**Background**

A prosthetics service fits adults who have lost the thumb and fingers of the left hand but keep the wrist and part of the palm. It pays for every repair during a hand's life. It wants a wrist-driven partial-hand prosthesis: the wearer's own wrist closes five digits, with nothing to charge for the grip. Wearers also want their smartwatch on that arm.

**Goals**

- Hold a 75 mm ball, a pen and a 30 mm handle, each digit settling on the object.
- Pinch with at least 10 N for at most 5 N m from the wrist.
- Hold 1 kg in a grasp, and carry a 5 kg bag on hooked fingers.
- Withstand 7 N m at the wrist, and a 25 N knock that bends a fingertip back.
- Work for 100,000 grasps between overhauls.
- Let a clinic adjust the grip and renew wearing parts with hand tools.
- Weigh at most 400 g with the watch.

**Constraints**

- First wearer: wrist oval 55 × 40 mm; palm ending about 38 mm past the wrist axis; forearm 154 mm round at 20 mm behind the axis and 175 mm at 110 mm. The wrist bends 50° toward the palm and 15° back.
- Middle fingertip at most 175 mm from the wrist axis; hand at most 85 mm wide without the thumb; at most 130 mm of forearm covered.
- Watch: round, 41 mm across, 10.5 mm thick, no lugs, two side buttons, 30 g. It must be easy to charge.
- Sweat, rain and hand washing. Skin-contact materials to ISO 10993.
- 200 a year, each to its wearer's scan, at a making cost of at most 1,500 euros.
- The maker is a small orthopaedic workshop with a machine shop. It can't pay for hard tooling for anything that follows a scan, and one technician assembles each hand.

**Design reasoning**

**What the wrist can give**

The wrist is the only motor, so I start with its 7 N m. If the drive crosses the wrist about 25 mm from the axis, 7 N m becomes 280 N. That is the load for everything between forearm and digits. The second case is the knock: 25 N, 28 mm along the middle fingertip, is about 64 mm from the knuckle of a straight finger, so the knuckle sees nearly 1.6 N m.

I stop the hinge at 45° of flexion and 10° of extension, inside what the wearer can do, so that the stops meet before the joint is strained.

**Getting the pull across the wrist**

A rigid link over the back of the wrist would carry 280 N easily. But it would close all the digits together, and the first to touch a pen would stop the rest. Five cords can end their travel separately. They run over the back of the wrist, so that bending toward the palm draws them. At 35° of flexion the line from the cuff's wire bow to the shell's eyelets passes about 25 mm from the axis, and about 16 mm of cord has been drawn since full extension.

The cords also pull the hand toward the elbow. A soft strap hinge would let it slide back onto the wearer, so I use a real pivot on each side. Each takes about 140 N on a 4.85 mm steel stud in an acetal bush: 140 / (4.85 × 3.7) is 8 MPa. In extension, two horns on the shell meet buttresses under the cuff's arch, 23 mm from the axis. 7 N m puts about 152 N on each, or 12 MPa.

The cord is 0.7 mm braided polyethylene, rated at 680 N and half that at a knot. Even if one cord took all 280 N, its knot would hold 340 N.

**Letting a blocked digit stop**

Swinging beams are the usual way to share one pull. But five cords need four beams in three tiers, and each tier adds length to a cuff that must also carry a watch. So each cord gets its own compression spring, preloaded to 8 N at about 3.5 N/mm. The thumb's spring gives 6.5 mm, those of index and middle finger 5.5 mm, and those of ring and little finger 1 mm. Then a steel sleeve lands on the end plate, and the wearer squeezes directly. The thumb's sleeve lands at 8.8 × 3.5 = 31 N.

The adjusters lie in a keel on the cuff. Each is a square aluminium slider drawn by an M3 screw, with 10 mm of adjustment. The keel also makes a beam of the cuff: when it tips on the front band's edge, the rear rivets, 61 mm behind that edge, hold it down with 7,000 / 61 = 115 N.

The adjusters end 87 mm behind the axis. A watch seat 45 mm across behind them would reach 132 mm, past the limit. I put the watch partly over the springs instead, and its cover ends at about 117 mm.

**Digits for force and digits for travel**

Thumb, index and middle finger do the pinching. Their cords turn on a roller far out in the first segment, which gives the index cord a lever of 10.6 mm at the knuckle in the pinch. A wrist moment of 4.7 N m makes 188 N. I allow half of it for the other three cords, which leaves 47 N for each of the two fingers. 47 N × 10.6 mm is 0.5 N m, or about 8 N at a pad 60 mm out. Two fingers give 16 N before friction, and I expect about 13 N after it. Ring and little finger have the roller closer in, so that the same stroke makes a fist. The thumb turns through only 51° at its base and stands as a post for two fingers, with a tip about 21 mm wide.

For the bag, each finger carries 12 N, about 30 mm from its knuckle. With the knuckles closed the cord levers are about 12 mm for index and middle finger and 6.4 mm for the other two. The cords then need 31 and 57 N, 176 N in all, or 4.4 N m at the wrist before the thumb's cord takes its share. There is no lock, so the wearer holds this moment for as long as the bag hangs.

The knock decides the knuckle's material. A stop pin 6.6 mm from the pivot sees 1,600 / 6.6 = 240 N, shared by two 1 mm plates. That is 60 MPa under a 2 mm pin, more than the 48 MPa or so at which sintered nylon yields. The plates are therefore stainless spring steel. The segment around them can be nylon, since its thicker cheeks bear the same pin over some 18 mm², at 13 MPa. A torsion spring of 0.55 mm wire opens each joint. The knuckle's gives 15 N mm at 170° of wind-up, with a nominal 32 × 15 / (π × 0.55³) = 920 MPa.

**Two hundred hands, each a different shape**

Shell, socket and cuff follow a scan, and the cost aim rules out moulds for them. They are sintered in PA12, which also gives me curved cord channels inside the shell. Each channel is open at both ends and has side holes for the powder. The soft socket liner and the palm pad are cold-cured silicone, cast between sintered mould halves from the same scan.

The digits' inner parts are shared for the same reason. One knuckle block serves all five digits, and one tongue, one knuckle plate and one end segment serve four fingers; the thumb has its own versions. Plates are laser-cut and then reamed; tongues are milled from 303 bar; pins and studs are turned. The knuckles' stop pins, cross pins, screws, inserts, eyelets, liners, buckle and watch are bought. The tip covers are pressed silicone.

Nothing but the watch is sealed. The joints drain, and run on acetal or bronze against stainless steel. Two fabric bands with closed-cell foam pads hold the cuff, and a sintered saddle under the front band fills the forearm's taper toward the wrist.

**Building it and mending it**

Each digit is built on the bench and slides into a pocket in the shell, drawing its cord through a PTFE liner; one M2.5 screw holds it from the palm side. Socket and liner follow, then the wrist pivots. The cords are then knotted in their sliders, and set just taut against the extension stop, before the cover goes on.

A cord has a ready-made eye at the digit, hitched round a pin, and a plain end at the cuff. The clinic can renew it without driving out a pin: the slider lifts out of the open front of its way. One hand-turned knob frees the cover, which comes off with the watch in it and its back bare for the charger.

**Check against the brief**

- Ball, pen and handle: to be tested. I estimate an opening of about 110 mm.
- Pinch: about 13 N at 4.7 N m by calculation; friction to be tested.
- 1 kg in a grasp: to be tested, since it depends on the pads' grip.
- 5 kg bag: missed for want of a catch. It takes at least 4.4 N m by calculation; whether and how long a wearer can hold it is to be tested. A tired wrist would drop it, so before release the hand needs a catch between cuff and shell that holds the wrist bent, can be undone under load, and keeps the whole within the weight limit. Its place, its load and its release are still to be worked out.
- 7 N m at the wrist: cords, stops and bushes carry it by calculation; the whole hand is to be tested. The lug is only 2 mm thick between the stud's flange and the screw's recess, and a fall can exceed 7 N m. It must grow outward, where the width limit leaves 4 mm a side; the load of a fall, still to be worked out, decides how much.
- 25 N knock: the knuckle plates carry it by calculation; the thin wall behind the thumb's block is to be tested.
- 100,000 grasps: to be tested. The springs are highly stressed, and the cord bends over a wire of only 1.6 mm. A spring that breaks early needs more coils and a wider gap for them, and a cord that frays there a thicker bow.
- Adjustment with hand tools: met, over 10 mm.
- Renewal with hand tools: met for the cords, which need no pin driven out, and for the roller in every first segment. In all but the little finger's, its pin sits in a blind hole, and the segment would have to be changed with it. So the hole runs on, 1 mm wide, through the far cheek, and a drift can push the pin out. Tip covers and palm pad snap on. For the digits' springs, knuckle rollers and pressed bushes, and for the bow and the bands' pads, which are glued in, it isn't shown: how a clinic changes each by hand is still to be worked out.
- Mass: budget 300 g with the watch; I estimate nearer 340 g, still under the limit of 400 g, but without the catch for the bag; to be weighed with it.
- First wearer's fit: met as drawn. The lined socket is 55 × 40 mm inside and ends 38 mm past the axis; the padded bands are 154 and 175 mm round at 20 and 110 mm behind it.
- Size: met. The middle fingertip is about 157 mm from the axis (limit 175), the hand 77 mm wide over the pivot screws (85), and 117 mm of forearm is covered (130).
- Wrist travel: met, at 45° and 10° of the wearer's 50° and 15°.
- Watch: met; its seat is 41.5 mm across for the 41 mm case, with a slot for each button, and it charges in its cover.
- Water and skin contact: materials chosen for both; ISO 10993 to be tested, and so is the 303 steel in sweat, with 316 to replace it if it pits.
- Cost: not costed. Pieces and hours are still to be added up against 1,500 euros, and a first build must show that one technician can assemble a hand. Sintering without moulds, shared digit parts and bought pins serve it.
- Tooling: met; no piece that follows the scan needs hard tooling. The palm pad is one of them, and in nitrile it would have to be pressed with a plunger in the palm's shape. So it is cast in cold-cured silicone in a sintered mould, like the socket liner. Glue doesn't hold on silicone, so three headed plugs on the pad's back snap through holes in the palm. The pad's wear and its hold on the shell are to be tested.

Two changes are not in the model yet: it has no catch for the bag, and still has the 2 mm lug.

One trade-off remains. With an object in the palm, ring and little finger land first and take most of the wrist's effort, so a pinch made at the same time is weaker.

design.py (build123d, millimetres) builds the pieces and their assembly, and ends with product, the parts list, where each made piece names the folder of its shop programs. Its other words: bodies: what moves as one, the first standing still; joins: how the copies of a body hold; joints: a tree, each at 0 in the pose drawn; stops: copies that meet at the end of a range; couples: gears, screws, belts and cables; springs: their two ends; cables: drawn only; order: each copy with the way it comes from, and how far; show: about six seconds of the product at work; stands: false if it is held, hung or bolted down; mounted: what a wall, door or bench holds; carries: the load of its use; yearly: how many are made in a year; spec: the ratings, loads, sizes and flows of such a product; tools: tool points with their payload. Part 1 of 3:

FILE: design.py
"""Wrist-driven partial-hand prosthesis, left, with a smartwatch in the cuff cover.

Bending the wrist draws five cords, which close the digits; torsion springs open them.
Every limb has X toward the fingertips and Z out of its back, and closes by a turn about +Y.
"""
import functools
import math
from bisect import bisect
from itertools import accumulate

from build123d import *


# ---- Travel of the joints, in degrees
WRIST_FLEXION, WRIST_EXTENSION = 45, 10  # the hand is shut at 35, and the rest is for the stretch of the cords
KNUCKLE_RANGE, MID_RANGE = (-3, 85), (0, 85)  # open and closed, from the straight digit
THUMB_RANGE, THUMB_END_RANGE = (-3, 48), (15, 40)  # closed, the thumb stands on its stops as a post for two fingers
WRIST_POSE, KNUCKLE_POSE, MID_POSE = 10.5, 22.5, 21
THUMB_BEND = 15  # the thumb's tip stands so much further in than a finger's
PINCH = {"index": (61.5, 21.5), "middle": (65.5, 24)}  # knuckle and mid joint where their pads lie on the thumb's

# ---- Skeleton: the forearm's frame lies on the wrist axis, with the thumb toward -Y
WRIST_HEIGHT, ARM_HEADING, ARM_RISE, ARM_ROLL = 90.2, 226, 24, 191
ROW_ROLL = 8  # the row of knuckles falls toward the thumb
KNUCKLES = {"index": (76.5, -29, -3), "middle": (83, -9.5, -1.5), "ring": (75.5, 9.5, -2), "little": (68, 27, -4.5)}
INDEX_ROLL = 4  # the index closes toward the middle finger
THUMB_AT, THUMB_RAKE, THUMB_YAW = (31, -29, -40.5), 89, 11  # it closes toward the gap between the two

# ---- Fits
SIDE_PLAY = 0.3  # beside the steel in each joint
SLIP, SLIDE = 0.15, 0.25  # a side, where a piece is pushed into sintered nylon, and where it runs in it
PRESS, BUSH_PRESS = 0.05, 0.08  # of a knurled pin in nylon or an acetal bush in steel, and of a bush in nylon
METAL_PRESS = 0.03  # of metal in a reamed hole in steel
RUN = 0.05  # of a pin in its bore in steel
LEAD_IN = 0.3  # chamfer on turned ends and on the mouths of their seats
PINS_SHORT = 0.5  # of their segment's width, so that no end stands proud

# ---- First segments: length between the pivots, width at the root, width at the nose
SEGMENTS = {"finger": (36, 16, 14), "ring": (36, 16, 14), "little": (31, 14, 12), "thumb": (36, 16, 14)}
KINDS = {"index": "finger", "middle": "finger", "ring": "ring", "little": "little", "thumb": "thumb"}
ROOT_R, ROOT_WRAP, NOSE_R, EDGE_R = 9.5, 199, 5, 2.6
WAIST, FLANK_R = (17, -5.9), 260  # the hollow of the palm side, and of each flank
SLOT_BACK, SLOT_PALM = 5, 6.9  # how far the plates' slot reaches on each face
TUNNEL_ROOF, TUNNEL_SHORT = (6.2, 4.4), 12  # its height at each end, and how far it ends from the nose
FLOOR_Z, FLOOR_SHORT, CORD_WAY_W = -4.3, 9, 4.5  # the tunnel's floor, how far it ends from the nose, and the way for cord and roller
# The cord turns each segment by a roller: far out on the three digits that pinch, for force, and close in on the two that make the fist, for travel
GUIDE_PIN_AT, GUIDE_PIN_BOSS = {"finger": (17, -2.3), "thumb": (17, -2.3), "ring": (9.8, -4.3), "little": (9.8, -4.3)}, 3
ROLLER_D, ROLLER_W = 5, 4  # the cord bends round eight times its diameter
FLOOR_START = {"finger": (12.8, 57), "thumb": (9.8, 38), "ring": (11.6, 90), "little": (11.6, 90)}  # x and slope of the edge that the closed digit's cord passes

# ---- Knuckles
PLATE_T, PLATE_R, PLATE_GAP = 1, 9, 4.2  # the gap takes six turns of the spring
KNUCKLE_BORE, MID_BORE, SMALL_PIN, BIG_PIN = 3, 2.5, 1.5, 2
KNURL, DRIFT_HOLE = 2, 1  # the length of the knurl on each pivot pin, and the hole behind a blind one
STOP_R, STOP_ANGLE, STOP_SLOT = 6.6, 208, 2.3  # the stop pin in its segment, and the width of its arc slot
WINDOW, WINDOW_W = (5.8, -60, 40), 3  # an arc slot that lightens the head of each plate: radius, first and last angle
SHANK_LENGTH, SHANK_H, SHANK_CORNER, SHANK_FILLET = 17.8, 14.6, 1.5, 1
PILLAR_D, PILLAR_END = 3.5, 0.95  # two pillars, pressed in, join the plates
ANCHOR_R, ANCHOR_ANGLE = 6.6, 85  # the upper pillar holds the spring's short leg, and on the bench its long one too
TURN_AT, CORD_RISE = (-8.9, -5.4), 42  # the cord passes under a roller on the lower one, and rises through the block
CORD_FALL = {"finger": 28, "thumb": 9, "ring": 2, "little": 2}  # ahead of that roller, in the closed digit
SHANK_HOLES, CROSS_PIN_LENGTH = [(-13.5, 4.6), (-15.8, -5.4)], 10
BLOCK_END, BLOCK_FRONT, BLOCK_W, BLOCK_H, CORD_HOLE, SLOT_FLARE = -24.5, -7.5, 10.6, 15, 1.6, 0.4
ROOT_RUN_OUT = -70  # the room round a finger's root runs out this way, in block and shell, so that only its stop pin ends the closing
BLOCK_SCREW_X, BLOCK_SEAT, BLOCK_SCREW_WAY, BLOCK_SCREW_ROOM = -20.8, 2.5, 5.2, 12.5
THUMB_SCREW_ROOM = 32  # a groove along the palm, in which screw and key reach the thumb's post
INSERT_HOLE, INSERT_LENGTH, INSERT_DEPTH = 3.5, 4, 5  # M2.5 heat-set inserts

# ---- Return springs: wire, mean coil radius, turns, legs, preload of the open hand in degrees; closed, they stay under 1080 MPa, for 100 000 grasps
KNUCKLE_WIRE, KNUCKLE_COIL, KNUCKLE_TURNS, KNUCKLE_LEGS, KNUCKLE_PRELOAD = 0.55, 4, 6, (13, 4.2), 82
MID_WIRE, MID_COIL, MID_TURNS, MID_LEGS, MID_PRELOAD = 0.55, 2.9, 5, (4.6, 9.5), 24  # holds the tip back while the knuckle closes
COIL_GAP = 0.02
KNUCKLE_LEG_RISE, MID_LEG_RISE = 5.6, 5.4  # of the moving leg to the face on which it bears
KNUCKLE_DRUM, DRUM_SPIGOT, DRUM_END, MID_DRUM = 6.5, 4.5, 1.1, 4.5  # each drum is its spring's arbor and its pivot's bush

# ---- Mid joints
TONGUE_W, TONGUE_SLOT, TONGUE_R = 6.4, 4, 4.4
MID_STOP_R = 5.6  # a steel pin behind the pivot stops the tongue: its tail opening, its toe closing
TAIL_R, TAIL_NOSE, TAIL_ROOT, HUB_R = 6, 1.1, 5, 3.3  # of tail and toe, and of the hollow between them
CHIN_R, CHIN_ANGLE, CHIN_NOSE = 5, -54, 2.5  # carries the cord's pin
FORK_R, FORK_BACK, FORK_PALM = 7.9, 138, 205  # the segment's fork, and the angles at which it opens on each face
SLOT_FLOOR, SLOT_ANGLE, CORNER_R = 3.6, 35, 1.6
TANG_END, TANG_H, TANG_CORNER, TANG_PIN_X, TANG_FLARE = 15, 4.4, 1, 11.5, 1.3

# ---- Tips: length along the spine, width, height, bend of the spine
TIP_BEND = 26
TIPS = {"tip": (34.5, 14.2, 11.4, TIP_BEND), "long": (39, 14.2, 11.4, TIP_BEND), "little": (33, 12.8, 11, TIP_BEND),
        "thumb": (37, 14.2, 11.4, -20)}  # the thumb's curves back, and turns its pad to the fingers'
THUMB_PAD_W, THUMB_CORE_W = 21, 9.8  # wide enough for two of them
PADS, PAD_EDGE = {"tip": (45, 4.4), "long": (45, 4.4), "little": (45, 4.4), "thumb": (45, 2.5)}, 2.5  # flat: slope to the spine, and distance from the dome's middle
TIP_FROM, TIP_BEND_AT, TIP_BEND_R, TIP_DOME, TIP_RIM = 6.2, 13, 26, 6.5, 0.7
NAIL_LENGTH, NAIL_W, NAIL_CORNER, NAIL_DEPTH, NAIL_SHORT = 13, 8.5, 3.8, 0.25, 1.5
CORE_ROWS = [(TIP_FROM, 10.2, -4.1, 4.1, 2.2), (16, 9.8, -3.7, 3.7, 2.2), (23, 8, -2, 3.2, 1.8), (30, 5.5, -0.6, 2.6, 1.3)]  # along the spine, width, bottom, top, corner
NECK_ROW, NECK_LENGTH = (16.8, 7.6, -2.3, 2.6, 1.4), 2  # the groove that keys the cover

# ---- Hand shell: rows of x, y0, y1, z0, z1, fullness above and below, height of the widest line
SHELL_ROWS = [(8, -33, 32.5, -25.8, 27.5, (2.3, 2.4), 0.5), (20, -34.5, 33, -25.6, 25.3, (2.5, 2.3), -0.5), (34, -37, 35, -24.8, 21.5, (2.8, 2.3), -2),
              (48, -38.5, 36.5, -22.8, 17, (3.2, 2.6), -4), (64, -38.5, 36, -19, 12.3, (3.6, 3), -4), (82, -37.5, 35, -14, 8.8, (3.6, 3), -3)]
SHELL_WALL, WRIST_ROLL, TWIST_LENGTH = 1.8, 2, 56
SHELL_EDGE = 0.8  # the scalloped edge and the rim are rounded
SCALLOPS = [(71.5, -44), (72.5, -29), (73.5, -21), (77.5, -14.5), (79, -9.5), (77.8, -3.5),
            (73.2, 2), (71.3, 9.5), (69.8, 15.5), (65.2, 21), (63.8, 27.5), (63, 42)]
SCALLOP_Z, SCALLOP_RAKE = 6, 14
ROOT_ROOMS = {"index": (-3, 24.6), "middle": (0, 18.6), "ring": (0, 18.6), "little": (4, 24.6), "thumb": (0, 24.6)}  # middle and width
POST_ROWS = [(-33, -18, 4.5, -20, 11, 2.6), (-26, -12, 7.4, -15, 10.5, 3.2), (-19, -9.3, 8, -12.5, 10.1, 3.4),
             (-12, -8.4, 8.1, -11.4, 9.8, 3.6), (-4, -7.8, 7.8, -10.6, 9.7, 4)]
LUG_FACE, LUG_EDGE = 38, 2
LUG_ROWS = [(21, 14, 18, 14), (29, 9, 17.5, 14), (34, 4.4, 13.7, 11.5), (LUG_FACE, 0.5, 9.5, 8.5)]  # y, centre, half length, half height
FRONT_WALL, HOUSING_WALL = 5.3, 1.7
HOUSING_SHIFT = {"index": -2, "middle": 0, "ring": 0, "little": 2}  # the outer two reach the shell's sides
PALM_PAD = [(44, -17), (68, -17), (69, -8), (62, 10), (55, 21), (42, 22)]  # clear of the thumb's post
PALM_PAD_T, PALM_PAD_CORNER, PALM_PAD_FROM = 3.5, 4, -10
CUSHION_ROWS = [(35, 12, 27, -21), (38, 6, 32, -30.5), (44, 2, 33.4, -34), (53, 0, 32, -34), (58, 1, 24, -30), (62, 4, 16, -21)]  # x, y0, y1, z0: ring and little finger close on it
CUSHION_FULL, KEY_HOLE, SCREW_POCKET = 4.6, 2.8, 6.5  # the pad keeps the blocks' screws captive
PAD_PLUGS = [(63, -2, -20.8), (52, -11, -23.3), (49.5, 17, -23.1)]  # glue doesn't hold on silicone: these plugs, rooted in the pad, snap through the palm
PLUG_D, PLUG_NECK, PLUG_HEAD = 4, 3.2, (5.4, 3.2, 2.5)  # each head's width at its shoulder and at its nose, and its height

# ---- Wrist
WRIST_RECESS_D, WRIST_RECESS = 6.2, 1.1
ARM_R, ARM_T, ARM_PLAY, ARM_SWING = 8, 3.2, 0.4, (74, 270)  # the cuff arm's head, and its room in the lug
THROAT_FROM, LUG_BOSS, ARM_ENTRY = 58, 14, 110  # each arm enters its lug from the back, across the pull of the stops
# Two horns on the shell's rim meet two buttresses under the cuff's arch, 23 mm from the axis, and stop the extension
HORN_YS, HORN_ZS, HORN_ROOT, STOP_X = (14.8, 19.5), ((20.6, 25.1), (19.2, 23.2)), 16, -3  # inner and outer side, and the bottom and top of each
BUTTRESS_ROWS = [(STOP_X, (22, 29.5), (20.5, 27.5)), (-7, (23, 30), (21.3, 28.5)), (-18, (27, 30), (25, 28.5))]
HEEL_R = 11.5  # a step behind the head stops the flexion
STUD_D, STUD_FLANGE, STUD_FLATS, STUD_FLANGE_T = 4.85, 15, 11, 1.2  # the bush's bore closes by 0.06 in its seat
BUSH_D, BUSH_BORE, BUSH_FLANGE, THRUST_T = 7, 5, 11, 0.5

# ---- Socket and its soft liner, 55 x 40 inside for a wrist 155 round
SOCKET_ROWS = [(-1, -29.7, 29.7, -23.2, 21.2, 2.35), (10, -29.6, 29.6, -23, 20.7, 2.35), (22, -28, 29.2, -22.2, 18, 2.3),
               (32, -25.5, 27.5, -21, 13.5, 2.3), (41, -19, 19, -17, 5, 2.4)]
SOCKET_WALL, SOCKET_END, SOFT_WALL = 1.2, 2.2, 1
SOCKET_BEAD_X, SOCKET_BEAD_W, SOCKET_BEAD = 2, 2, 0.4  # keeps the liner in
TRIM_RAKE, SOCKET_TRIM_Z, SHELL_TRIM_Z = 30, 2, -10  # below these heights both rims are cut forward, clear of the wrist's crease
SHELL_TRIM_REACH = 20  # the shell's cut ends short of the thumb's post
SOFT_LIP, SOCKET_EDGE = 1.5, 0.8  # the liner stands proud of the rounded rim
SOCKET_SCREWS = [(-6.5, -6.5), (0, -6.5), (6.5, -6.5)]
BULKHEAD_T, BULKHEAD_W, BULKHEAD_TOP = 6, 20, -3
RIB_YS, RIB_T, RIB_FROM, ROOF_RIB_END = (-18, 18), 2, 12, 24  # the socket lies between them, and they take the wearer's push

# ---- Cords and their PTFE liners, from the thumb's side across, but for the wrist
CORD_D, LINER_D, LINER_BORE, LINER_HOLE = 0.7, 2, 1, 2.6
CHANNEL_D, LINER_LEAD = 4.6, 2  # each liner lies in a sintered channel, which takes the cord's pull as a sheath does
POWDER_HOLE, POWDER_HOLES = 2, (0.35, 0.65)  # in its sides, at these shares of its length
CORDS = ["thumb", "index", "middle", "ring", "little"]
GUIDE_PITCH, GUIDE_Z, GUIDE_CROWN, GUIDE_FALL = 5.8, 24.3, 62, 10
RIM_R, RIM_BACK = 130, 1.3  # the shell's rim is drawn back in an arc, in which the eyelets' flanges lie
EYELET_D, EYELET_LENGTH, EYELET_BORE, EYELET_FLANGE, EYELET_FLANGE_T = 3, 3, 1.2, 5.6, 2.1
# How far each liner keeps its heading from the block, the points that draw it round the socket, and how far it keeps the eyelet's
LINER_WAYS = {"thumb": (13, [(17.5, -33, -0.5), (31.5, -33, 14.5)], 15.5), "index": (15.5, [(33.5, -19, 14.5)], 16), "middle": (19, [], 19),
              "ring": (12, [], 17.5), "little": (9, [(30, 21.5, 15.5)], 14.5)}

# ---- Cuff: the outside of the bands, which swell behind their seam toward the elbow
FOREARM_HALF, FOREARM_LOW, FOREARM_HIGH, FOREARM_R, SWELL_HALF, SWELL_LOW = 30.2, -18.2, 30, 22, 2.3, 1.2
BAND_FRONT, BAND_SEAM, BAND_REAR, SEAM_GAP = -20, -62, -110, 0.3
CUFF_T, CUFF_END, CUFF_HALF, CUFF_TAIL_HALF, PEAK_X = 3, -104, 21.5, 14, 3
ARCH_FRONT, SHOULDER, SPINE_LOW = -6.5, 27, 23
PEAK = [(PEAK_X, 0), (1, 11.5), (-2.5, 19), (-5.6, 24), (ARCH_FRONT, SHOULDER)]  # seen from the back
THROAT, HEEL = [(-2.5, 12), (ARCH_FRONT, 19)], [(-24.5, 17), (-20.5, 9), (-15.5, 0.5)]  # an arm's edges, from the side
HEEL_ANGLE = -90 - WRIST_FLEXION  # where the rear one ends on the heel's step
ARCH_LINING = [(BAND_FRONT + 0.3, 3.3, 1.1), (-8, 3.3, 1.1), (-4.5, 1.8, 0.2)]  # x, and how far the arch stands in on the back and at the sides
UNDER_PEAK = [(0.5, 26), (0.5, 28.2), (PEAK_X + 0.5, 33)]  # room for the shell's rim and the cords
KEEL_LOW, KEEL_TOP, KEEL_NOSE = 26, 41.6, -0.5  # the keel fills the cover, and makes a beam of the spine
KEEL_TAIL = [(-58, KEEL_TOP), (-61, 38.5), (-78, 38.5), (-89, 37), (-99, KEEL_LOW)]  # beside the springs it is two walls, which fall away under the watch
BAND_T, PAD_T, WEBBING_T, BAND_GAP = 1, 1.5, 1, 4
# A saddle under the front band lifts the cuff off the tapering forearm, whose middle line then runs through the hinge
SADDLE_RISE = 6  # at the band's front, where the padded bore is 154 round; it is 164 at the seam and 175 at the rear
SADDLE_OUTLINE = [(BAND_FRONT, 26.5), (-36, 25), (-48, 20), (-55, 12)]  # seen from the back
SADDLE_POCKET, SADDLE_POCKET_X, SADDLE_WALL = (22, 10), -33, 1.4  # four pockets side by side; the rivets' heads lie in two
STITCH_W, STITCH_DEPTH, STITCH_INSET = 0.7, 0.25, 4.5  # the seams that bind the front band's edges
TACKS, TACK_LENGTH = (0.35, 0.55, 0.75, 0.95), 15  # the bar tacks behind the buckle, along the chape's last straight
HOOD_R, HOOD_FROM, HOOD_TO, HOOD_END, HOOD_RUN = 27, 41, 51, 1.8, 12  # a hood on each edge of the cuff covers the strap's sewn end, and runs out into the arm
STRAP_X, STRAP_W, HOOK_X, HOOK_W = -43.5, 20, -87, 20
STRAP_START, BUCKLE_ABOVE, BUCKLE_BELOW, HOOK_START = 44, 3, 28.5, 38  # angles round the forearm's corners
STRAP_LEAD, LOOP_R, FOLD_GAP, FLAP_SEAM = 1.2, 1, 0.05, 2
BUCKLE_BAR, BUCKLE_BALL, BUCKLE_ARCH = 2.3, 4, 1
RIVET_D, RIVET_GRIP, RIVET_WASHER = 2.5, 2.5, (5, 2.7, 0.5)  # ISO 7092
RIVET_HEAD, RIVET_TAIL, RIVET_HEAD_T = 7, 4, 0.5  # the flat head lies under the pad, the set tail in a counterbore
BOW_WIRE, BOW_Z, BOW_APEX, BOW_R, BOW_SPAN, BOW_KNEE, BOW_STRAIGHT, BOW_LEG = 1.6, 33.9, 3, 17, 84, 2, 1.7, 3.2
RIDGE_W, RIDGE_BEHIND, RIDGE_SPAN = 2.6, 1, 44  # the bow lies in its groove

# ---- Tensioner: five ways in the keel
SLIDER_Z, WAY_END, WAY_LENGTH, ROOF_LENGTH = 35, -61, 36, 16.5  # ahead of the roof ways and grooves are open, and a slider lifts out with its cord
SLIDER_W, SLIDER_LENGTH, SLIDER_PITCH = 5, 18, 6.6
KNOT_D, KNOT_X, NOSE_HOLE, NOSE_MOUTH = 3.4, 14.7, 1.2, 2  # the cord enters by the slider's nose, and its stopper knot lies in a cross hole
TENSION_SCREW, SLIDER_GAP = 35, 6.5  # the screw sets this gap behind its slider, from 0.5 to 10.5
CORD_GROOVE, GROOVE_R, GROOVE_END = 1.6, 20, -14  # each cord bends toward the gate in a groove, in which it moves only while its spring gives
END_PLATE_T, END_PLATE_H, PLATE_HOLE, KEEPER_BITE = 1.5, 6.8, 3.2, 1.5  # the keeper's ends lie so far in the keel's sides
# Each screw pulls on its own soft spring, which gives from 8 N on, so that a blocked digit doesn't stop the others, until a sleeve lands and the wearer squeezes.
# Each lane gives as much as its digit stops early: ring and little finger land on whatever lies in the palm, and in an empty hand the other three land first, together
SPRING_WIRE, SPRING_D, SPRING_COILS, SPRING_FREE, SPRING_FITTED = 0.9, 6.3, 10.5, 22.3, 20
GIVES = {"thumb": 6.5, "finger": 5.5, "ring": 1, "little": 1}
SLEEVE_D, SLEEVE_WALL, SCREW_HEAD = 4, 0.4, 3
GATE_X, GATE_W, GATE_PIN, GATE_PIN_LENGTH, GATE_PIN_DEPTH, BOW_PITCH = -4, 4.4, 3, 6, 4, 1.2  # the cords come together between two pins behind the bow
FRONT_RIVETS = [(-33, -SLIDER_PITCH), (-33, SLIDER_PITCH)]  # sunk in the floors of two open ways
REAR_RIVETS = [(-81, lanes * SLIDER_PITCH) for lanes in (-1.5, 1.5)]  # sunk between the springs' beds, near the keel's walls and ahead of the keeper's slot

# ---- Cover, knob and watch
COVER_ROWS = [(-100, -21, 21, 22, 41, 3, 27), (-84, -21.5, 21.5, 22, 43.5, 3.7, 27), (-66, -21.5, 21.5, 22, 44.2, 4.2, 27),
              (-48, -21.5, 21.5, 22, 44, 3.9, 27), (-33, -21.2, 21.2, 22, 42.6, 3.7, 27), (-18, -19.2, 19.2, 22, 40.2, 3.1, 28), (3, -17, 17, 22, 37.6, 2.8, 28)]
COVER_WALL, COVER_NOSE, COVER_NOSE_R, COVER_PLAY = 1.5, 2.5, 19, 0.3
COLLAR_W, COLLAR_H, RING_BLEND = 1.8, 1, 2.5  # a rounded collar lies round the knob, and the cover flows into the watch's ring
CREST_W, CREST_H = 6, 0.4  # a raised band from the nose to the knob
KNOB_X, KNOB_Z, KNOB_D, KNOB_H, KNOB_EDGE = -49, 43.8, 18, 4.2, 1.5
KNOB_DISH, KNOB_DISH_DEPTH = 12, 0.5  # flat inside its raised ring
KNOB_STUD, KNOB_RELIEF, KNOB_SEAT, KNOB_BOSS = 4.6, (2.2, 1.2), 1.6, 9
WATCH_X, WATCH_Z, WATCH_TILT = -95, 49, -4  # the middle of the glass
WATCH_D, WATCH_H, WATCH_SHOULDER, WATCH_BACK, GLASS_T = 41, 10.5, 1.5, 3, 1  # a round case without lugs, bevelled at both faces
BUTTON_D, BUTTON_PROUD, BUTTON_Z, BUTTONS = 2.8, 2.4, -4.6, (-30, 30)  # they stand in slots of the ring, which keep the dial upright
RING_WALL, RING_TOP, RING_ROUND, RING_DEEP = 1.6, -0.4, 2, 7.5  # the ring's lip lies on the watch's shoulder
WATCH_PAD, WATCH_PAD_Y, WATCH_SQUEEZE, WATCH_REST = (14, 3, 3), 17.9, 0.8, 7  # two foam pads on the cuff press the rim of the watch's back into the lip
CATCHES, CATCH_SPAN, CATCH_BARB, CATCH_LEAD = (100, 260), 16, 0.5, 1.8  # two catches hold it in the cover, which is set on the charger with the back bare

# ---- Worked out from these
WRIST_TRAVEL = WRIST_FLEXION + WRIST_EXTENSION
ARM = Pos(0, 0, WRIST_HEIGHT) * Rot(0, 0, ARM_HEADING) * Rot(0, -ARM_RISE, 0) * Rot(ARM_ROLL, 0, 0)
HAND = ARM * Rot(0, WRIST_POSE, 0)
ROW = Rot(ROW_ROLL, 0, 0)
ROOTS = {name: ROW * Pos(at) * Rot(INDEX_ROLL * (name == "index"), 0, 0) for name, at in KNUCKLES.items()}
ROOTS["thumb"] = ROW * Pos(THUMB_AT) * Rot(0, 0, THUMB_YAW) * Rot(0, THUMB_RAKE, 0) * Rot(180, 0, 0)
DIGITS, FINGERS = list(ROOTS), list(KNUCKLES)
KNUCKLE_PIN, MID_PIN = KNUCKLE_BORE - RUN, MID_BORE - RUN
(ROOT_PIN, NOSE_PIN), (SHORT_ROOT_PIN, SHORT_NOSE_PIN) = ([width - PINS_SHORT for width in SEGMENTS[kind][1:]] for kind in ("finger", "little"))
POCKET_R = ROOT_R + 0.5
BLOCK_LOW = -BLOCK_H / 2
CORD_WAY = Pos(TURN_AT[0], 0, TURN_AT[1]) * Rot(0, CORD_RISE - 90, 0) * Pos(-(ROLLER_D + CORD_D) / 2, 0, 0)  # Z runs up the cord
THROUGH_BLOCK = (CORD_WAY.position.X - BLOCK_END) / math.cos(math.radians(CORD_RISE))
SHELL_MOUTH, SOCKET_MOUTH, SOCKET_FRONT = SHELL_ROWS[0][0], SOCKET_ROWS[0][0], SOCKET_ROWS[-1][0]
ARM_OUT = FOREARM_HALF + CUFF_T
LUG_IN = ARM_OUT + THRUST_T
LUG_T = LUG_FACE - LUG_IN
ARM_IN = ARM_OUT - ARM_T
STUD_LENGTH = LUG_IN - ARM_IN
ON_BAND = FOREARM_R + WEBBING_T / 2
ON_STRAP = ON_BAND + WEBBING_T + FOLD_GAP
WAY_W = SLIDER_W + 2 * SLIDE
BAY_W = (len(CORDS) - 1) * SLIDER_PITCH + SPRING_D + 4 * SLIDE
SCREW_X = WAY_END - END_PLATE_T - SPRING_FITTED
KEEPER_X, WAY_FRONT = SCREW_X - SCREW_HEAD, WAY_END + WAY_LENGTH
END_PLATE_W, KEEPER_W = BAY_W - 2 * SLIP, BAY_W + 2 * KEEPER_BITE
WATCH_AT = Pos(WATCH_X, 0, WATCH_Z) * Rot(0, WATCH_TILT, 0)

ON_SIDE = Rot(90, 0, 0)  # a flat piece's X and Y become its limb's X and Z
ALONG = Rot(0, 90, 0)  # a round piece's Z becomes X
OVER = Rot(180, 0, 0)
BASE = (Align.CENTER, Align.CENTER, Align.MIN)
TOP = (Align.CENTER, Align.CENTER, Align.MAX)
AHEAD_BELOW = (Align.MIN, Align.CENTER, Align.MAX)
SIDES = (-1, 1)


# ======== Curves and bodies

def polar(r, angle, about=(0, 0)):
    return about[0] + r * math.cos(math.radians(angle)), about[1] + r * math.sin(math.radians(angle))


def belt(circles):
    """The arcs of a taut outline that runs anticlockwise round circles (x, y, r), hollow where r is negative: centre, r, first point, last point."""
    normals = [math.degrees(math.atan2(v - y, u - x) - math.acos((r - s) / math.dist((x, y), (u, v))))
               for (x, y, r), (u, v, s) in zip(circles, circles[1:] + circles[:1])]
    return [((x, y), r, polar(r, normals[k - 1], (x, y)), polar(r, normals[k], (x, y))) for k, (x, y, r) in enumerate(circles)]


def belt_sketch(circles):
    arcs = belt(circles)
    with BuildSketch() as sketch:
        with BuildLine():
            for before, (_, _, first, last) in zip(arcs[-1:] + arcs, arcs):
                straight = Line(before[3], first)
                TangentArc(first, last, tangent=straight % 1)
        make_face()
    return sketch.sketch


def section(y0, y1, z0, z1, n, mid):
    """A superellipse across X: y0 to y1 wide at height mid, z0 to z1 high, with the exponents n above and below."""
    y, half, edges = (y0 + y1) / 2, (y1 - y0) / 2, []
    turns = [k * math.pi / 400 for k in range(401)]
    for high, power in zip((z1 - mid, z0 - mid), n):
        fine = [Vector(0, y + half * math.copysign(abs(math.cos(t)) ** (2 / power), math.cos(t)), mid + high * (math.sin(t) ** (2 / power) if 0 < k < 400 else 0))
                for k, t in enumerate(turns)]
        run = [0, *accumulate((b - a).length for a, b in zip(fine, fine[1:]))]
        spots = [(bisect(run, s := run[-1] * k / 12) - 1, s) for k in range(1, 12)]
        points = [fine[0], *(fine[i] + (fine[i + 1] - fine[i]) * ((s - run[i]) / (run[i + 1] - run[i])) for i, s in spots), fine[-1]]
        ways = [Vector(0, 0, math.copysign(run[-1] / 12, way * high)) for way in (1, -1)]
        edges.append(Edge.make_spline(points, ways, parameters=list(range(13)), scale=False))
    return Wire(edges)


def even(rows, count):
    """Rows at even steps, on curves that pass through the given ones and never overshoot them."""
    steps = [math.hypot(b[0] - a[0], max(abs(v - u) for u, v in zip(a[1:5], b[1:5]))) for a, b in zip(rows, rows[1:])]
    rates = [[(v - u) / h for u, v in zip(a, b)] for a, b, h in zip(rows, rows[1:], steps)]
    slopes = [rates[0], *([2 * p * q / (p + q) if p * q > 0 else 0 for p, q in zip(a, b)] for a, b in zip(rates, rates[1:])), rates[-1]]
    for i in range(count):
        s, k = i * sum(steps) / (count - 1), 0
        while k < len(steps) - 1 and s > steps[k]:
            s, k = s - steps[k], k + 1
        t, h = s / steps[k], steps[k]
        yield [(1 + 2 * t) * (1 - t) ** 2 * a + t * (1 - t) ** 2 * h * p + t * t * (3 - 2 * t) * b + t * t * (t - 1) * h * q
               for a, b, p, q in zip(rows[k], rows[k + 1], slopes[k], slopes[k + 1])]


def body(rows, wall=0.0, past=(0, 0), dome=0, spine=Pos, count=10):
    """A smooth solid through rows (x, y0, y1, z0, z1, n, mid), set along spine(x). With wall: the room inside it.
    past lengthens its two ends; dome closes the far end over that depth."""
    rows = [[*r[:5], *(r[5] if isinstance(r[5], tuple) else (r[5], r[5])), r[6] if len(r) > 6 else (r[3] + r[4]) / 2] for r in rows]
    near = [(rows[max(k - 1, 0)], rows[min(k + 1, len(rows) - 1)]) for k in range(len(rows))]
    rows = [[r[0], *(r[i] + wall * math.hypot(1, (b[i] - a[i]) / (b[0] - a[0])) * (1 if i % 2 else -1) for i in range(1, 5)), *r[5:]]
            for r, (a, b) in zip(rows, near)]
    rows[0][0] -= past[0]
    rows[-1][0] += past[1]
    if dome:
        x, y0, y1, z0, z1, above, below, mid = rows.pop()
        rows += [[x - dome + (dome - wall) * math.sqrt(1 - f * f), y0 * f, y1 * f, mid + (z0 - mid) * f, mid + (z1 - mid) * f, above, below, mid]
                 for f in (1, 0.97, 0.9, 0.8, 0.65, 0.5, 0.3, 0.1)]
    return Solid.make_loft([spine(r[0]) * section(*r[1:5], r[5:7], r[7]) for r in even(rows, count)])


def sleeve(outside, bore, length):
    with BuildPart() as part:
        Cylinder(outside / 2, length, align=BASE)
        Hole(bore / 2)
    return part.part


# ======== Digits

def knuckle_range(thumb):
    """Angles of the first segment on its plates: open and closed."""
    return THUMB_RANGE if thumb else KNUCKLE_RANGE


def mid_pose(thumb):
    return MID_POSE + THUMB_BEND * thumb


def mid_range(thumb):
    """Angles of the tongue on its first segment: open and closed."""
    return THUMB_END_RANGE if thumb else MID_RANGE


def fork_angle(thumb):
    """The floor of the tongue's fork; the thumb's is turned with its tip, so that one spring serves all digits."""
    return SLOT_ANGLE + THUMB_BEND * thumb


def stop_slot(thumb):
    """The middle line of the plate's arc slot, whose ends the stop pin meets: radius, first and last angle."""
    inset = math.degrees((STOP_SLOT - BIG_PIN) / 2 / STOP_R)
    opened, closed = knuckle_range(thumb)
    return STOP_R, STOP_ANGLE - closed + inset, STOP_ANGLE - opened - inset


def plate_outline():
    y = SHANK_H / 2 + SHANK_FILLET
    half = [(-math.sqrt((PLATE_R + SHANK_FILLET) ** 2 - y**2) - 0.1, y, -SHANK_FILLET), (SHANK_CORNER - SHANK_LENGTH, SHANK_H / 2 - SHANK_CORNER, SHANK_CORNER)]
    return [(0, 0, PLATE_R), *half, *((x, -y, r) for x, y, r in half[::-1])]


PILLARS = [polar(ANCHOR_R, ANCHOR_ANGLE), TURN_AT]
PLATE_HOLES = [((0, 0), DRUM_SPIGOT), *((at, BIG_PIN) for at in PILLARS), *((at, BIG_PIN + RUN) for at in SHANK_HOLES)]


def make_knuckle_plate(thumb=False):
    with BuildPart() as plate:
        with BuildSketch():
            add(belt_sketch(plate_outline()))
            for (r, first, last), width in ((stop_slot(thumb), STOP_SLOT), (WINDOW, WINDOW_W)):
                with BuildLine(mode=Mode.PRIVATE) as middle:
                    CenterArc((0, 0), r, first, last - first)
                SlotArc(middle.edge(), width, mode=Mode.SUBTRACT)
            for at, d in PLATE_HOLES:
                with Locations(at):
                    Circle(d / 2, mode=Mode.SUBTRACT)
        extrude(amount=PLATE_T)
    return plate.part


def make_thumb_plate():
    return make_knuckle_plate(thumb=True)


def spool(outside, spigot, end):
    """Its shoulders space a digit's plates, and its spigots are pressed into them."""
    with BuildPart() as part:
        Cylinder(spigot / 2, PLATE_GAP + 2 * end)
        chamfer(part.edges().filter_by(GeomType.CIRCLE), LEAD_IN / 2)
        Cylinder(outside / 2, PLATE_GAP)
    return part.part


def make_pillar():
    return spool(PILLAR_D, BIG_PIN + METAL_PRESS, PILLAR_END)


def make_roller_pillar():
    return spool(MID_PIN, BIG_PIN + METAL_PRESS, PILLAR_END)


def root_room():
    """The room in which a finger's root turns, from the side."""
    with BuildSketch() as room:
        with Locations(polar(POCKET_R / 2, ROOT_RUN_OUT)):
            SlotCenterToCenter(POCKET_R, 2 * POCKET_R, rotation=ROOT_RUN_OUT)
    return room.sketch


def make_knuckle_block():
    """Carries a digit's two plates, and slides into a pocket of the shell"""
    slot_end = -SHANK_LENGTH - SLIP
    with BuildPart() as block:
        with BuildSketch(Plane.XZ):
            with Locations((BLOCK_END, 0)):
                Rectangle(BLOCK_FRONT - BLOCK_END, BLOCK_H, align=(Align.MIN, Align.CENTER))
            add(root_room(), mode=Mode.SUBTRACT)
        extrude(amount=BLOCK_W / 2, both=True)
        chamfer(block.faces().sort_by(Axis.X)[0].edges(), 0.5)
        with Locations(*[(0, side * (PLATE_GAP + PLATE_T) / 2, 0) for side in SIDES]):
            Box(-2 * slot_end, PLATE_T + 2 * SLIP, 2 * POCKET_R, mode=Mode.SUBTRACT)
        with BuildSketch():  # the slots' mouths flare
            mouth, throat = PLATE_T / 2 + SLIP + SLOT_FLARE, PLATE_T / 2 + SLIP
            with Locations(*[(POCKET_R, side * (PLATE_GAP + PLATE_T) / 2) for side in SIDES]):
                Polygon((-1, -mouth), (0, -mouth), (1, -throat), (1, throat), (0, mouth), (-1, mouth), align=None)
        revolve(axis=Axis.Y, mode=Mode.SUBTRACT)
        with BuildSketch(Plane.XZ):  # between the plates the web ends above the cord and its roller
            roof, slope, top = (CORD_WAY * Pos(CORD_HOLE / 2 + SLIP, 0, 0)).position, math.tan(math.radians(CORD_RISE)), TURN_AT[1] + ROLLER_D / 2 + SIDE_PLAY
            rear = SHANK_HOLES[1][0] - BIG_PIN / 2 - SIDE_PLAY
            Polygon((rear, roof.Z + (roof.X - rear) * slope), (rear, -POCKET_R), (0, -POCKET_R), (0, top), (roof.X - (top - roof.Z) / slope, top), align=None)
        extrude(amount=PLATE_GAP / 2, both=True, mode=Mode.SUBTRACT)
        with Locations(CORD_WAY):
            Cylinder(CORD_HOLE / 2, -BLOCK_END, align=BASE, mode=Mode.SUBTRACT)
        with Locations(*[Pos(x, 0, z) * ON_SIDE for x, z in SHANK_HOLES]):
            Cylinder(BIG_PIN / 2, 2 * BLOCK_W, mode=Mode.SUBTRACT)
        with Locations((BLOCK_SCREW_X, 0, BLOCK_LOW)):
            Cylinder(INSERT_HOLE / 2, INSERT_DEPTH, align=BASE, mode=Mode.SUBTRACT)
    return block.part


def pin_side(kind):
    """The side from which a digit's pins are pressed in."""
    return -1 if kind == "thumb" else 1


def facing(side, y):
    """A frame on the Y axis, y from the middle on that side; Z points outward."""
    return Pos(0, side * y, 0) * Rot(-90 * side, 0, 0)


def flank_centre(kind):
    """Each flank of a first segment is one shallow arc, from its root's width to its nose's."""
    length, root_w, nose_w = SEGMENTS[kind]
    slope = math.degrees(math.atan2((root_w - nose_w) / 2, length))
    return polar(math.sqrt(FLANK_R**2 - length**2 / 4), 90 - slope, (length / 2, (root_w + nose_w) / 4))


def segment_holes(kind):
    """Mouth, diameter and depth of the holes for the knurled knuckle pin, mid pin, mid stop pin and guide pin, and for the knuckle's stop pin.
    Where a short pin sits in a wide segment, its hole is blind."""
    (length, root_w, _), (u, v), short = SEGMENTS[kind], flank_centre(kind), SHORT_NOSE_PIN + PINS_SHORT
    rows = [((0, 0), KNUCKLE_PIN - PRESS, False), ((length, 0), MID_PIN - PRESS, kind == "thumb"), ((length - MID_STOP_R, 0), MID_PIN - PRESS, kind != "little"),
            (GUIDE_PIN_AT[kind], MID_PIN - PRESS, kind != "little"), (polar(STOP_R, STOP_ANGLE), BIG_PIN, False)]
    flanks = [v - math.sqrt(FLANK_R**2 - (x - u) ** 2) for (x, _), *_ in rows]
    return [(Pos(x, 0, z) * facing(pin_side(kind), y), d, y + short / 2 if blind else root_w + 3) for ((x, z), d, blind), y in zip(rows, flanks)]


def make_first_segment(kind="finger"):
    (length, root_w, _), centre = SEGMENTS[kind], flank_centre(kind)
    holes, guide_at, (floor_x, floor_slope) = segment_holes(kind), GUIDE_PIN_AT[kind], FLOOR_START[kind]
    lean, clear = math.degrees(math.asin((ROOT_R - NOSE_R) / length)), ROOT_R + 3
    tunnel_end, leg_roof, bed = length - TUNNEL_SHORT, MID_COIL + MID_WIRE / 2, guide_at[1] - ROLLER_D / 2 - SIDE_PLAY
    with BuildPart() as segment:
        with BuildSketch(Plane.XZ):
            with BuildLine():
                root = CenterArc((0, 0), ROOT_R, 90 - lean, ROOT_WRAP + lean)
                nose = CenterArc((length, 0), NOSE_R, -90, 180 - lean)
                Line(root @ 0, nose @ 1)
                Spline(root @ 1, WAIST, nose @ 0, tangents=(root % 1, nose % 0))
            make_face()
        extrude(amount=root_w, both=True)
        with BuildSketch():
            with Locations(centre, (centre[0], -centre[1])):
                Circle(FLANK_R)
        extrude(amount=clear, both=True, mode=Mode.SUBTRACT)
        fillet([e for e in segment.edges() if abs(e.center().Y) > 1], EDGE_R)

        with BuildSketch(Plane.XZ):  # the tunnel, with a boss in each cheek for the guide pin, and the slot for the knuckle plates
            Polygon((SLOT_BACK + 1, FLOOR_Z), (tunnel_end, FLOOR_Z), (tunnel_end, TUNNEL_ROOF[1]), (SLOT_BACK + 1, TUNNEL_ROOF[0]), align=None)
            with Locations(guide_at):
                Circle(GUIDE_PIN_BOSS, mode=Mode.SUBTRACT)
            Circle(PLATE_R + SIDE_PLAY)
            Polygon((-clear, -clear), (SLOT_PALM, -clear), (SLOT_PALM, 0), (SLOT_BACK, 0), (SLOT_BACK, clear), (-clear, clear), align=None)
        extrude(amount=PLATE_GAP / 2 + PLATE_T + SIDE_PLAY, both=True, mode=Mode.SUBTRACT)

        with BuildSketch(Plane.XZ.shift_origin((length, 0, 0))):  # fork for the tongue
            with BuildLine():
                throat = CenterArc((0, 0), FORK_R, FORK_BACK, FORK_PALM - FORK_BACK)
                Polyline(throat @ 1, ((throat @ 1).X, -clear), (clear, -clear), (clear, clear), ((throat @ 0).X, clear), throat @ 0)
            make_face()
        extrude(amount=TONGUE_W / 2 + SIDE_PLAY, both=True, mode=Mode.SUBTRACT)
        with BuildSketch(Plane.XZ):  # way for the cord, its roller and the spring's leg; the roller comes in from behind
            under, floor_end = max(floor_x + 0.5, guide_at[0]), length - FLOOR_SHORT
            Polygon((0, leg_roof), (0, -clear), polar(-ROOT_R / 2, floor_slope, (floor_x, bed)), (floor_x, bed), (under, bed), (under, FLOOR_Z), (floor_end, FLOOR_Z),
                    (floor_end, -clear), (length, -clear), (length, leg_roof), align=None)
            with Locations(guide_at):
                Circle(ROLLER_D / 2 + SIDE_PLAY)
        extrude(amount=CORD_WAY_W / 2, both=True, mode=Mode.SUBTRACT)

        for mouth, d, depth in holes:
            with Locations(mouth):
                CounterSinkHole(d / 2, d / 2 + LEAD_IN, depth, 90) if d > BIG_PIN else Hole(d / 2, depth)
        with Locations(holes[1][0], holes[3][0]):  # for a drift behind the thumb's mid pin, and behind each guide pin
            Hole(DRIFT_HOLE / 2)
    return segment.part


def make_ring_segment():
    return make_first_segment("ring")


def make_little_segment():
    return make_first_segment("little")


def make_thumb_segment():
    return make_first_segment("thumb")


def pivot_pin(d, length):
    """Goes in with z = 0 first; its last KNURL mm are knurled, and bite in the near cheek."""
    with BuildPart() as pin:
        Cylinder(d / 2, length, align=BASE)
        chamfer(pin.edges().sort_by(Axis.Z)[0], LEAD_IN)
    return pin.part


def make_knuckle_pin():
    return pivot_pin(KNUCKLE_PIN, ROOT_PIN)


def make_little_knuckle_pin():
    return pivot_pin(KNUCKLE_PIN, SHORT_ROOT_PIN)


def make_mid_pin():
    return pivot_pin(MID_PIN, NOSE_PIN)


def make_short_mid_pin():
    return pivot_pin(MID_PIN, SHORT_NOSE_PIN)


def make_cord_pin():
    """Plain where the cord's eye is hitched round it; its knurl is as long as the tongue's cheek is thick"""
    return pivot_pin(BIG_PIN + METAL_PRESS, TONGUE_W)


def tongue_outline(thumb):
    """Tang, shoulder, head, tail, the hollow in which the stop pin travels, toe and chin."""
    def flank(angle, side):
        """Nose and root of the face that meets the stop pin when the joint stands at this angle."""
        return [(*polar(MID_PIN / 2 + r, 180 + angle + 90 * side, polar(along, 180 + angle)), r) for along, r in ((TAIL_R, TAIL_NOSE), (TAIL_ROOT, -CORNER_R))]

    opened, closed = mid_range(thumb)
    tang = [(TIP_FROM + CORNER_R, -TANG_H / 2 - CORNER_R, -CORNER_R), (TANG_END - TANG_CORNER, TANG_CORNER - TANG_H / 2, TANG_CORNER)]
    return [*tang, *((x, -y, r) for x, y, r in tang[::-1]), (TIP_FROM - 0.4, TONGUE_R - 0.4, 0.4), (0, 0, TONGUE_R),
            *flank(opened, -1), *[(0, 0, HUB_R)] * (not thumb), *flank(closed, 1)[::-1], (*polar(CHIN_R, CHIN_ANGLE), CHIN_NOSE)]


TONGUE_HOLES = [((0, 0), MID_DRUM), (polar(CHIN_R, CHIN_ANGLE), BIG_PIN), ((TANG_PIN_X, 0), SMALL_PIN + RUN)]


def make_tongue(thumb=False):
    """The forked steel root of every end segment; the spring lies in its slot."""
    with BuildPart() as tongue:
        with BuildSketch():
            add(belt_sketch(tongue_outline(thumb)))
            for at, d in TONGUE_HOLES:
                with Locations(at):
                    Circle(d / 2, mode=Mode.SUBTRACT)
        extrude(amount=TONGUE_W / 2, both=True)
        with Locations(Rot(0, 0, fork_angle(thumb)) * Pos(SLOT_FLOOR, 0, 0)):
            Box(TANG_END, 2 * TANG_END, TONGUE_SLOT, align=(Align.MAX, Align.CENTER, Align.CENTER), mode=Mode.SUBTRACT)
    return tongue.part


def make_thumb_tongue():
    return make_tongue(thumb=True)


def tip_spine(s, bend):
    """The frame at s along a tip: straight, then bent toward the palm or away from it, then straight again."""
    bent = min(max(s - TIP_BEND_AT, 0), math.radians(abs(bend)) * TIP_BEND_R)
    start, r = min(s, TIP_BEND_AT), math.copysign(TIP_BEND_R, bend)
    return Pos(start, 0, -r) * Rot(0, math.degrees(bent / r), 0) * Pos(s - start - bent, 0, r)


def pad_face(kind):
    """The flat pad of a tip; Z points out of it."""
    (length, _, _, bend), (slope, distance) = TIPS[kind], PADS[kind]
    return tip_spine(length - TIP_DOME, bend) * Rot(0, 180 - slope, 0) * Pos(0, 0, distance)


@functools.cache
def core_body(kind):
    bend, least = TIPS[kind][3], THUMB_CORE_W * (kind == "thumb")
    with BuildPart() as core:
        for s, width, low, high, corner in CORE_ROWS:
            with BuildSketch(Plane(tip_spine(s, bend) * Plane.YZ.location)):
                with Locations((0, (low + high) / 2)):
                    RectangleRounded(max(width, least), high - low, corner)
        loft(ruled=True)
        s, width, low, high, corner = NECK_ROW
        with BuildSketch(Plane(tip_spine(s, bend) * Plane.YZ.location)):
            with Locations((0, (low + high) / 2)):
                Circle(width)
                RectangleRounded(width, high - low, corner, mode=Mode.SUBTRACT)
        extrude(amount=NECK_LENGTH, mode=Mode.SUBTRACT)
    return core.part


def make_end_segment(kind="tip"):
    """The core inside each tip cover, which backs the pad as far as its dome"""
    half = [(TIP_FROM, -TANG_H / 2 - TANG_FLARE), (TIP_FROM + TANG_FLARE, -TANG_H / 2 - SLIP), (TANG_END + SIDE_PLAY, -TANG_H / 2 - SLIP)]
    with BuildPart() as core:
        add(core_body(kind))
        with BuildSketch(Plane.XZ):  # socket for the tang, with a flared mouth
            Polygon(*half, *[(x, -z) for x, z in half[::-1]], align=None)
        extrude(amount=TONGUE_W / 2 + SLIP, both=True, mode=Mode.SUBTRACT)
        with Locations(Pos(TANG_PIN_X, 0, 0) * ON_SIDE):
            Cylinder(SMALL_PIN / 2, 2 * CROSS_PIN_LENGTH, mode=Mode.SUBTRACT)
    return core.part


def make_thumb_end_segment():
    return make_end_segment("thumb")


@functools.cache
def tip_body(kind):
    length, width, height, bend = TIPS[kind]
    w, h, spine = width / 2, height / 2, functools.partial(tip_spine, bend=bend)
    flare = (THUMB_PAD_W - width) / 2 * (kind == "thumb")
    waist, pulp, end = (w - 0.1 + flare * share for share in (0.3, 0.75, 1))
    rows = [(TIP_FROM, -w, w, -h, h, (3.6, 3)), (15, -waist, waist, 0.2 - h, h - 0.2, (3.3, 2.8)),
            (22, -pulp, pulp, -h, h - 0.5, (3, 2.5)), (length, -end, end, -h, h - 0.7, (2.7, 2.3))]
    with BuildPart() as nail:
        with BuildSketch(Plane(spine(length - NAIL_LENGTH / 2 - NAIL_SHORT)).offset(NAIL_SHORT)):
            RectangleRounded(NAIL_LENGTH, NAIL_W, NAIL_CORNER)
        extrude(amount=h)
        add(body(rows, NAIL_DEPTH, dome=TIP_DOME, spine=spine, count=20), mode=Mode.SUBTRACT)
    with BuildPart() as tip:
        add(body(rows, dome=TIP_DOME, spine=spine, count=20))
        fillet(tip.faces().sort_by(Axis.X)[0].edges(), TIP_RIM)
        split(bisect_by=Plane(pad_face(kind)), keep=Keep.BOTTOM)
        fillet(tip.faces().filter_by(GeomType.PLANE).sort_by(Axis.X)[-1].edges(), PAD_EDGE)
        add(nail.part, mode=Mode.SUBTRACT)
    return tip.part

def make_tip_cover(kind="tip"):
    with BuildPart() as cover:
        add(tip_body(kind))
        add(core_body(kind), mode=Mode.SUBTRACT)
    return cover.part


def make_long_tip_cover():
    return make_tip_cover("long")


def make_little_tip_cover():
    return make_tip_cover("little")


def make_thumb_tip_cover():
    return make_tip_cover("thumb")


def coil(wire, radius, turns, start, end, legs, wound):
    """A torsion spring that runs anticlockwise about Z from the angle start to the angle end, with two tangent legs.
    As it sits, it is wound up by so many degrees."""
    angle, pitch = end - start + 360 * turns, wire + COIL_GAP
    z = pitch * angle / 720
    return dict(wire=wire, radius=radius, start=start, angle=angle, pitch=pitch, legs=legs, wound=wound, z=z,
                first=(*polar(legs[0], start - 90, polar(radius, start)), -z), last=(*polar(legs[1], end + 90, polar(radius, end)), z))


# The knuckle spring bears on the tunnel's roof and the upper pillar; the mid spring on the tongue's fork and the segment's roof.
ANCHOR_LEAD = math.degrees(math.acos((KNUCKLE_COIL + (KNUCKLE_WIRE + PILLAR_D) / 2) / ANCHOR_R))
KNUCKLE_SPRING = coil(KNUCKLE_WIRE, KNUCKLE_COIL, KNUCKLE_TURNS, 90 + KNUCKLE_LEG_RISE - KNUCKLE_POSE, ANCHOR_ANGLE - ANCHOR_LEAD, KNUCKLE_LEGS, KNUCKLE_PRELOAD + KNUCKLE_POSE - KNUCKLE_RANGE[0])
MID_SPRING = coil(MID_WIRE, MID_COIL, MID_TURNS, SLOT_ANGLE + MID_LEG_RISE - MID_POSE, 90, MID_LEGS, MID_PRELOAD + MID_POSE - MID_RANGE[0])


def torsion_spring(spring):
    with BuildPart() as part:
        with BuildLine() as path:
            with BuildLine(mode=Mode.PRIVATE) as wound:
                Helix(spring["pitch"], 2 * spring["z"], spring["radius"], center=(0, 0, -spring["z"]))
            turns = wound.edge().rotate(Axis.Z, spring["start"])
            leg = Line(spring["first"], turns @ 0)
            add(turns)
            Line(turns @ 1, spring["last"])
        with BuildSketch(Plane(leg @ 0, z_dir=leg % 0)):
            Circle(spring["wire"] / 2)
        sweep(path=path.wire())
    return part.part


def make_knuckle_spring():
    return torsion_spring(KNUCKLE_SPRING)


def make_mid_spring():
    return torsion_spring(MID_SPRING)


def make_knuckle_drum():
    """Acetal; the knuckle pin runs in it. Its bore closes by the press of its spigots"""
    with BuildPart() as drum:
        add(spool(KNUCKLE_DRUM, DRUM_SPIGOT + PRESS, DRUM_END))
        Hole((KNUCKLE_BORE + PRESS) / 2)
    return drum.part


def bronze_bush(outside, length):
    """Runs on a pin of the mid joint's size; its lead-in is at z = 0."""
    with BuildPart() as bush:
        Cylinder(outside / 2, length, align=BASE)
        chamfer(bush.edges().sort_by(Axis.Z)[0], LEAD_IN / 2)
        Hole(MID_BORE / 2)
    return bush.part


def make_mid_drum():
    """Pressed through both cheeks of the tongue"""
    return bronze_bush(MID_DRUM + METAL_PRESS, TONGUE_W)


def make_roller():
    """The cord rolls on one between the knuckle plates and on one in the first segment"""
    return bronze_bush(ROLLER_D, ROLLER_W)


# ======== Hand

def shell_spine(x):
    """The frame at x along the shell, which twists from the wrist to the row of knuckles."""
    share = math.sin(min(max(x - SHELL_MOUTH, 0) / TWIST_LENGTH, 1) * math.pi / 2)
    return Pos(x, 0, 0) * Rot(WRIST_ROLL + (ROW_ROLL - WRIST_ROLL) * share, 0, 0)


@functools.cache
def shell_body(wall=0.0):
    return body(SHELL_ROWS, wall, past=(1, 1) if wall else (0, 0), spine=shell_spine)


def lane(name):
    """A cord's place beside the middle one."""
    return CORDS.index(name) - len(CORDS) // 2


RIM = shell_spine(SHELL_MOUTH) * Pos(RIM_BACK, 0, GUIDE_Z) * Rot(0, GUIDE_FALL, 0) * Pos(-RIM_R, 0, 0)


def guide(name):
    """The seat of the eyelet through which a cord leaves the shell; Z runs into its liner."""
    y = lane(name) * GUIDE_PITCH
    return RIM * Rot(0, 0, math.degrees(y / RIM_R)) * Pos(RIM_R, 0, -y * y / (2 * GUIDE_CROWN)) * ALONG


def ahead_of_knuckles(back=0):
    """All that lies in front of the shell's scalloped edge."""
    far, rake = SHELL_ROWS[-1][0] + 30, ROW * Rot(0, SCALLOP_RAKE, 0) * Pos(0, 0, 1)
    with BuildPart() as front:
        with BuildSketch(Plane(ROW * Pos(-back, 0, SCALLOP_Z))):
            with BuildLine():
                edge = Spline(*SCALLOPS)
                Polyline(edge @ 1, (far, SCALLOPS[-1][1]), (far, SCALLOPS[0][1]), edge @ 0)
            make_face()
        extrude(amount=34, dir=rake.position, both=True)
    return front.part


def wrist_lug(side):
    with BuildPart() as lug:
        for y, x, a, b in LUG_ROWS:
            with BuildSketch(Plane.XZ.offset(-side * y)):
                with Locations((x, 0)):
                    Ellipse(a, b)
        loft()
        fillet(lug.faces().sort_by(Axis.Y)[-1 if side > 0 else 0].edges(), LUG_EDGE)
    return lug.part


def block_screw(name):
    """The face on which a digit's screw bears; Z points out of the palm."""
    return ROOTS[name] * Pos(BLOCK_SCREW_X, 0, BLOCK_LOW - BLOCK_SEAT) * OVER


def socket_body(wall=0.0, end=0.0, past=0.0):
    """The socket's shape, wall inside its skin and end short of its front; past lengthens it at the mouth."""
    with BuildPart() as part:
        add(body(SOCKET_ROWS, wall, past=(2 * SOFT_LIP, 0) if wall else (0, 0), spine=shell_spine, count=8))
        if end:
            with Locations((SOCKET_MOUTH - past, 0, 0)):
                Box(SOCKET_FRONT - SOCKET_MOUTH - end + past, 80, 80, align=(Align.MIN, Align.CENTER, Align.CENTER), mode=Mode.INTERSECT)
    return part.part


def socket_room(past=0.0):
    """The hollow of the socket, less its bead."""
    with BuildPart() as bead:
        with Locations((SOCKET_BEAD_X, 0, 0)):
            Box(SOCKET_BEAD_W, 80, 80)
        add(socket_body(SOCKET_WALL + SOCKET_BEAD), mode=Mode.SUBTRACT)
    with BuildPart() as room:
        add(socket_body(SOCKET_WALL, SOCKET_END, past))
        add(bead.part, mode=Mode.SUBTRACT)
    return room.part


def liner_path(name, first=0.0, last=0.0):
    """From a digit's knuckle block round the socket to its eyelet, lengthened at each end: the path, and the plane in which it starts."""
    inward, out = ROOTS[name] * CORD_WAY * Pos(0, 0, THROUGH_BLOCK + LINER_D / 2), guide(name) * Pos(0, 0, EYELET_LENGTH)
    leaves, between, arrives = LINER_WAYS[name]
    with BuildLine() as path:
        start = Line((inward * Pos(0, 0, -first)).position, (inward * Pos(0, 0, LINER_LEAD / 4)).position)
        end = Line((out * Pos(0, 0, LINER_LEAD / 4)).position, (out * Pos(0, 0, -last)).position)
        Bezier(start @ 1, (inward * Pos(0, 0, leaves)).position, *between, (out * Pos(0, 0, arrives)).position, end @ 0)
    return path.wire(), Plane(start @ 0, z_dir=start % 0)


def along_liner(name, d, first=0.0, last=0.0):
    path, start = liner_path(name, first, last)
    with BuildPart() as rod:
        with BuildSketch(start):
            Circle(d / 2)
        sweep(path=path)
    return rod.part


def channel(name):
    """A liner's channel before it is bored: open at both ends and through holes in its sides, so that the powder comes out."""
    path = liner_path(name)[0]
    with BuildPart() as part:
        add(along_liner(name, CHANNEL_D, LINER_LEAD, EYELET_LENGTH + LINER_LEAD))
        with Locations(guide(name) * Pos(0, 0, -LINER_LEAD)):
            Cylinder(EYELET_FLANGE / 2, EYELET_LENGTH + LINER_LEAD + 1, align=BASE)
        with Locations(*[Plane(path @ s, z_dir=(path % s).cross(Vector(0, *tuple(path @ s)[1:]))).location for s in POWDER_HOLES]):
            Cylinder(POWDER_HOLE / 2, CHANNEL_D + 1, mode=Mode.SUBTRACT)
    return part.part


def shell_room():
    """The hollow of the shell, less the digits' housings, the cords' channels, the wrist's stops, and the bulkhead and ribs that carry the socket"""
    with BuildPart() as ribs:
        with Locations(*[(RIB_FROM, y, BULKHEAD_TOP) for y in RIB_YS]):
            Box(SOCKET_FRONT - 4 - RIB_FROM, RIB_T, 25, align=AHEAD_BELOW)
        with Locations(*[(RIB_FROM, y, SHELL_ROWS[0][4]) for y in RIB_YS]):
            Box(ROOF_RIB_END - RIB_FROM, RIB_T, 25, align=AHEAD_BELOW)
        with Locations(*[(SHELL_MOUTH - 2, side * sum(HORN_YS) / 2, SHELL_ROWS[0][4]) for side in SIDES]):
            Box(HORN_ROOT - SHELL_MOUTH + 2, HORN_YS[1] - HORN_YS[0] + 2 * SIDE_PLAY, 15, align=AHEAD_BELOW)
        with Locations(ROOTS["thumb"] * Pos(BLOCK_END - HOUSING_WALL, 0, 0)):
            Box(-BLOCK_END, BLOCK_W + 2 * HOUSING_WALL, BLOCK_H + 2 * HOUSING_WALL, align=(Align.MIN, Align.CENTER, Align.CENTER))
        add(socket_body(-SLIP), mode=Mode.SUBTRACT)
    with BuildPart() as room:
        add(shell_body(SHELL_WALL))
        add(ahead_of_knuckles(FRONT_WALL), mode=Mode.SUBTRACT)
        for name, shift in HOUSING_SHIFT.items():
            with Locations(ROOTS[name] * Pos(BLOCK_END - HOUSING_WALL, shift, BLOCK_H / 2 + HOUSING_WALL)):
                Box(HOUSING_WALL - BLOCK_END, BLOCK_W + 2 * (HOUSING_WALL + abs(shift)), 35, align=AHEAD_BELOW, mode=Mode.SUBTRACT)
        middle, width = ROOT_ROOMS["index"]
        with Locations(ROOTS["index"] * Pos(0, middle, 0) * ON_SIDE):  # the front wall follows the index's root, which lies deep in it
            Cylinder(POCKET_R + HOUSING_WALL, width + 2 * HOUSING_WALL, mode=Mode.SUBTRACT)
        with Locations((SOCKET_FRONT, SOCKET_SCREWS[1][0], BULKHEAD_TOP)):
            Box(BULKHEAD_T, BULKHEAD_W, 25, align=AHEAD_BELOW, mode=Mode.SUBTRACT)
        with Locations(*[facing(side, ARM_IN) for side in SIDES]):
            Cylinder(LUG_BOSS, 2 * LUG_T, align=BASE, mode=Mode.SUBTRACT)
        with Locations(block_screw("thumb")):  # the wall is thicker where the thumb's screw passes
            Cylinder(BLOCK_SCREW_WAY / 2 + SHELL_WALL, THUMB_SCREW_ROOM, align=BASE, mode=Mode.SUBTRACT)
        add(ribs.part, mode=Mode.SUBTRACT)
        for name in CORDS:
            add(channel(name), mode=Mode.SUBTRACT)
    return room.part


def sector(r, first, last):
    with BuildSketch() as sketch:
        with BuildLine():
            rim = CenterArc((0, 0), r, first, last - first)
            Polyline(rim @ 1, (0, 0), rim @ 0)
        make_face()
    return sketch.sketch
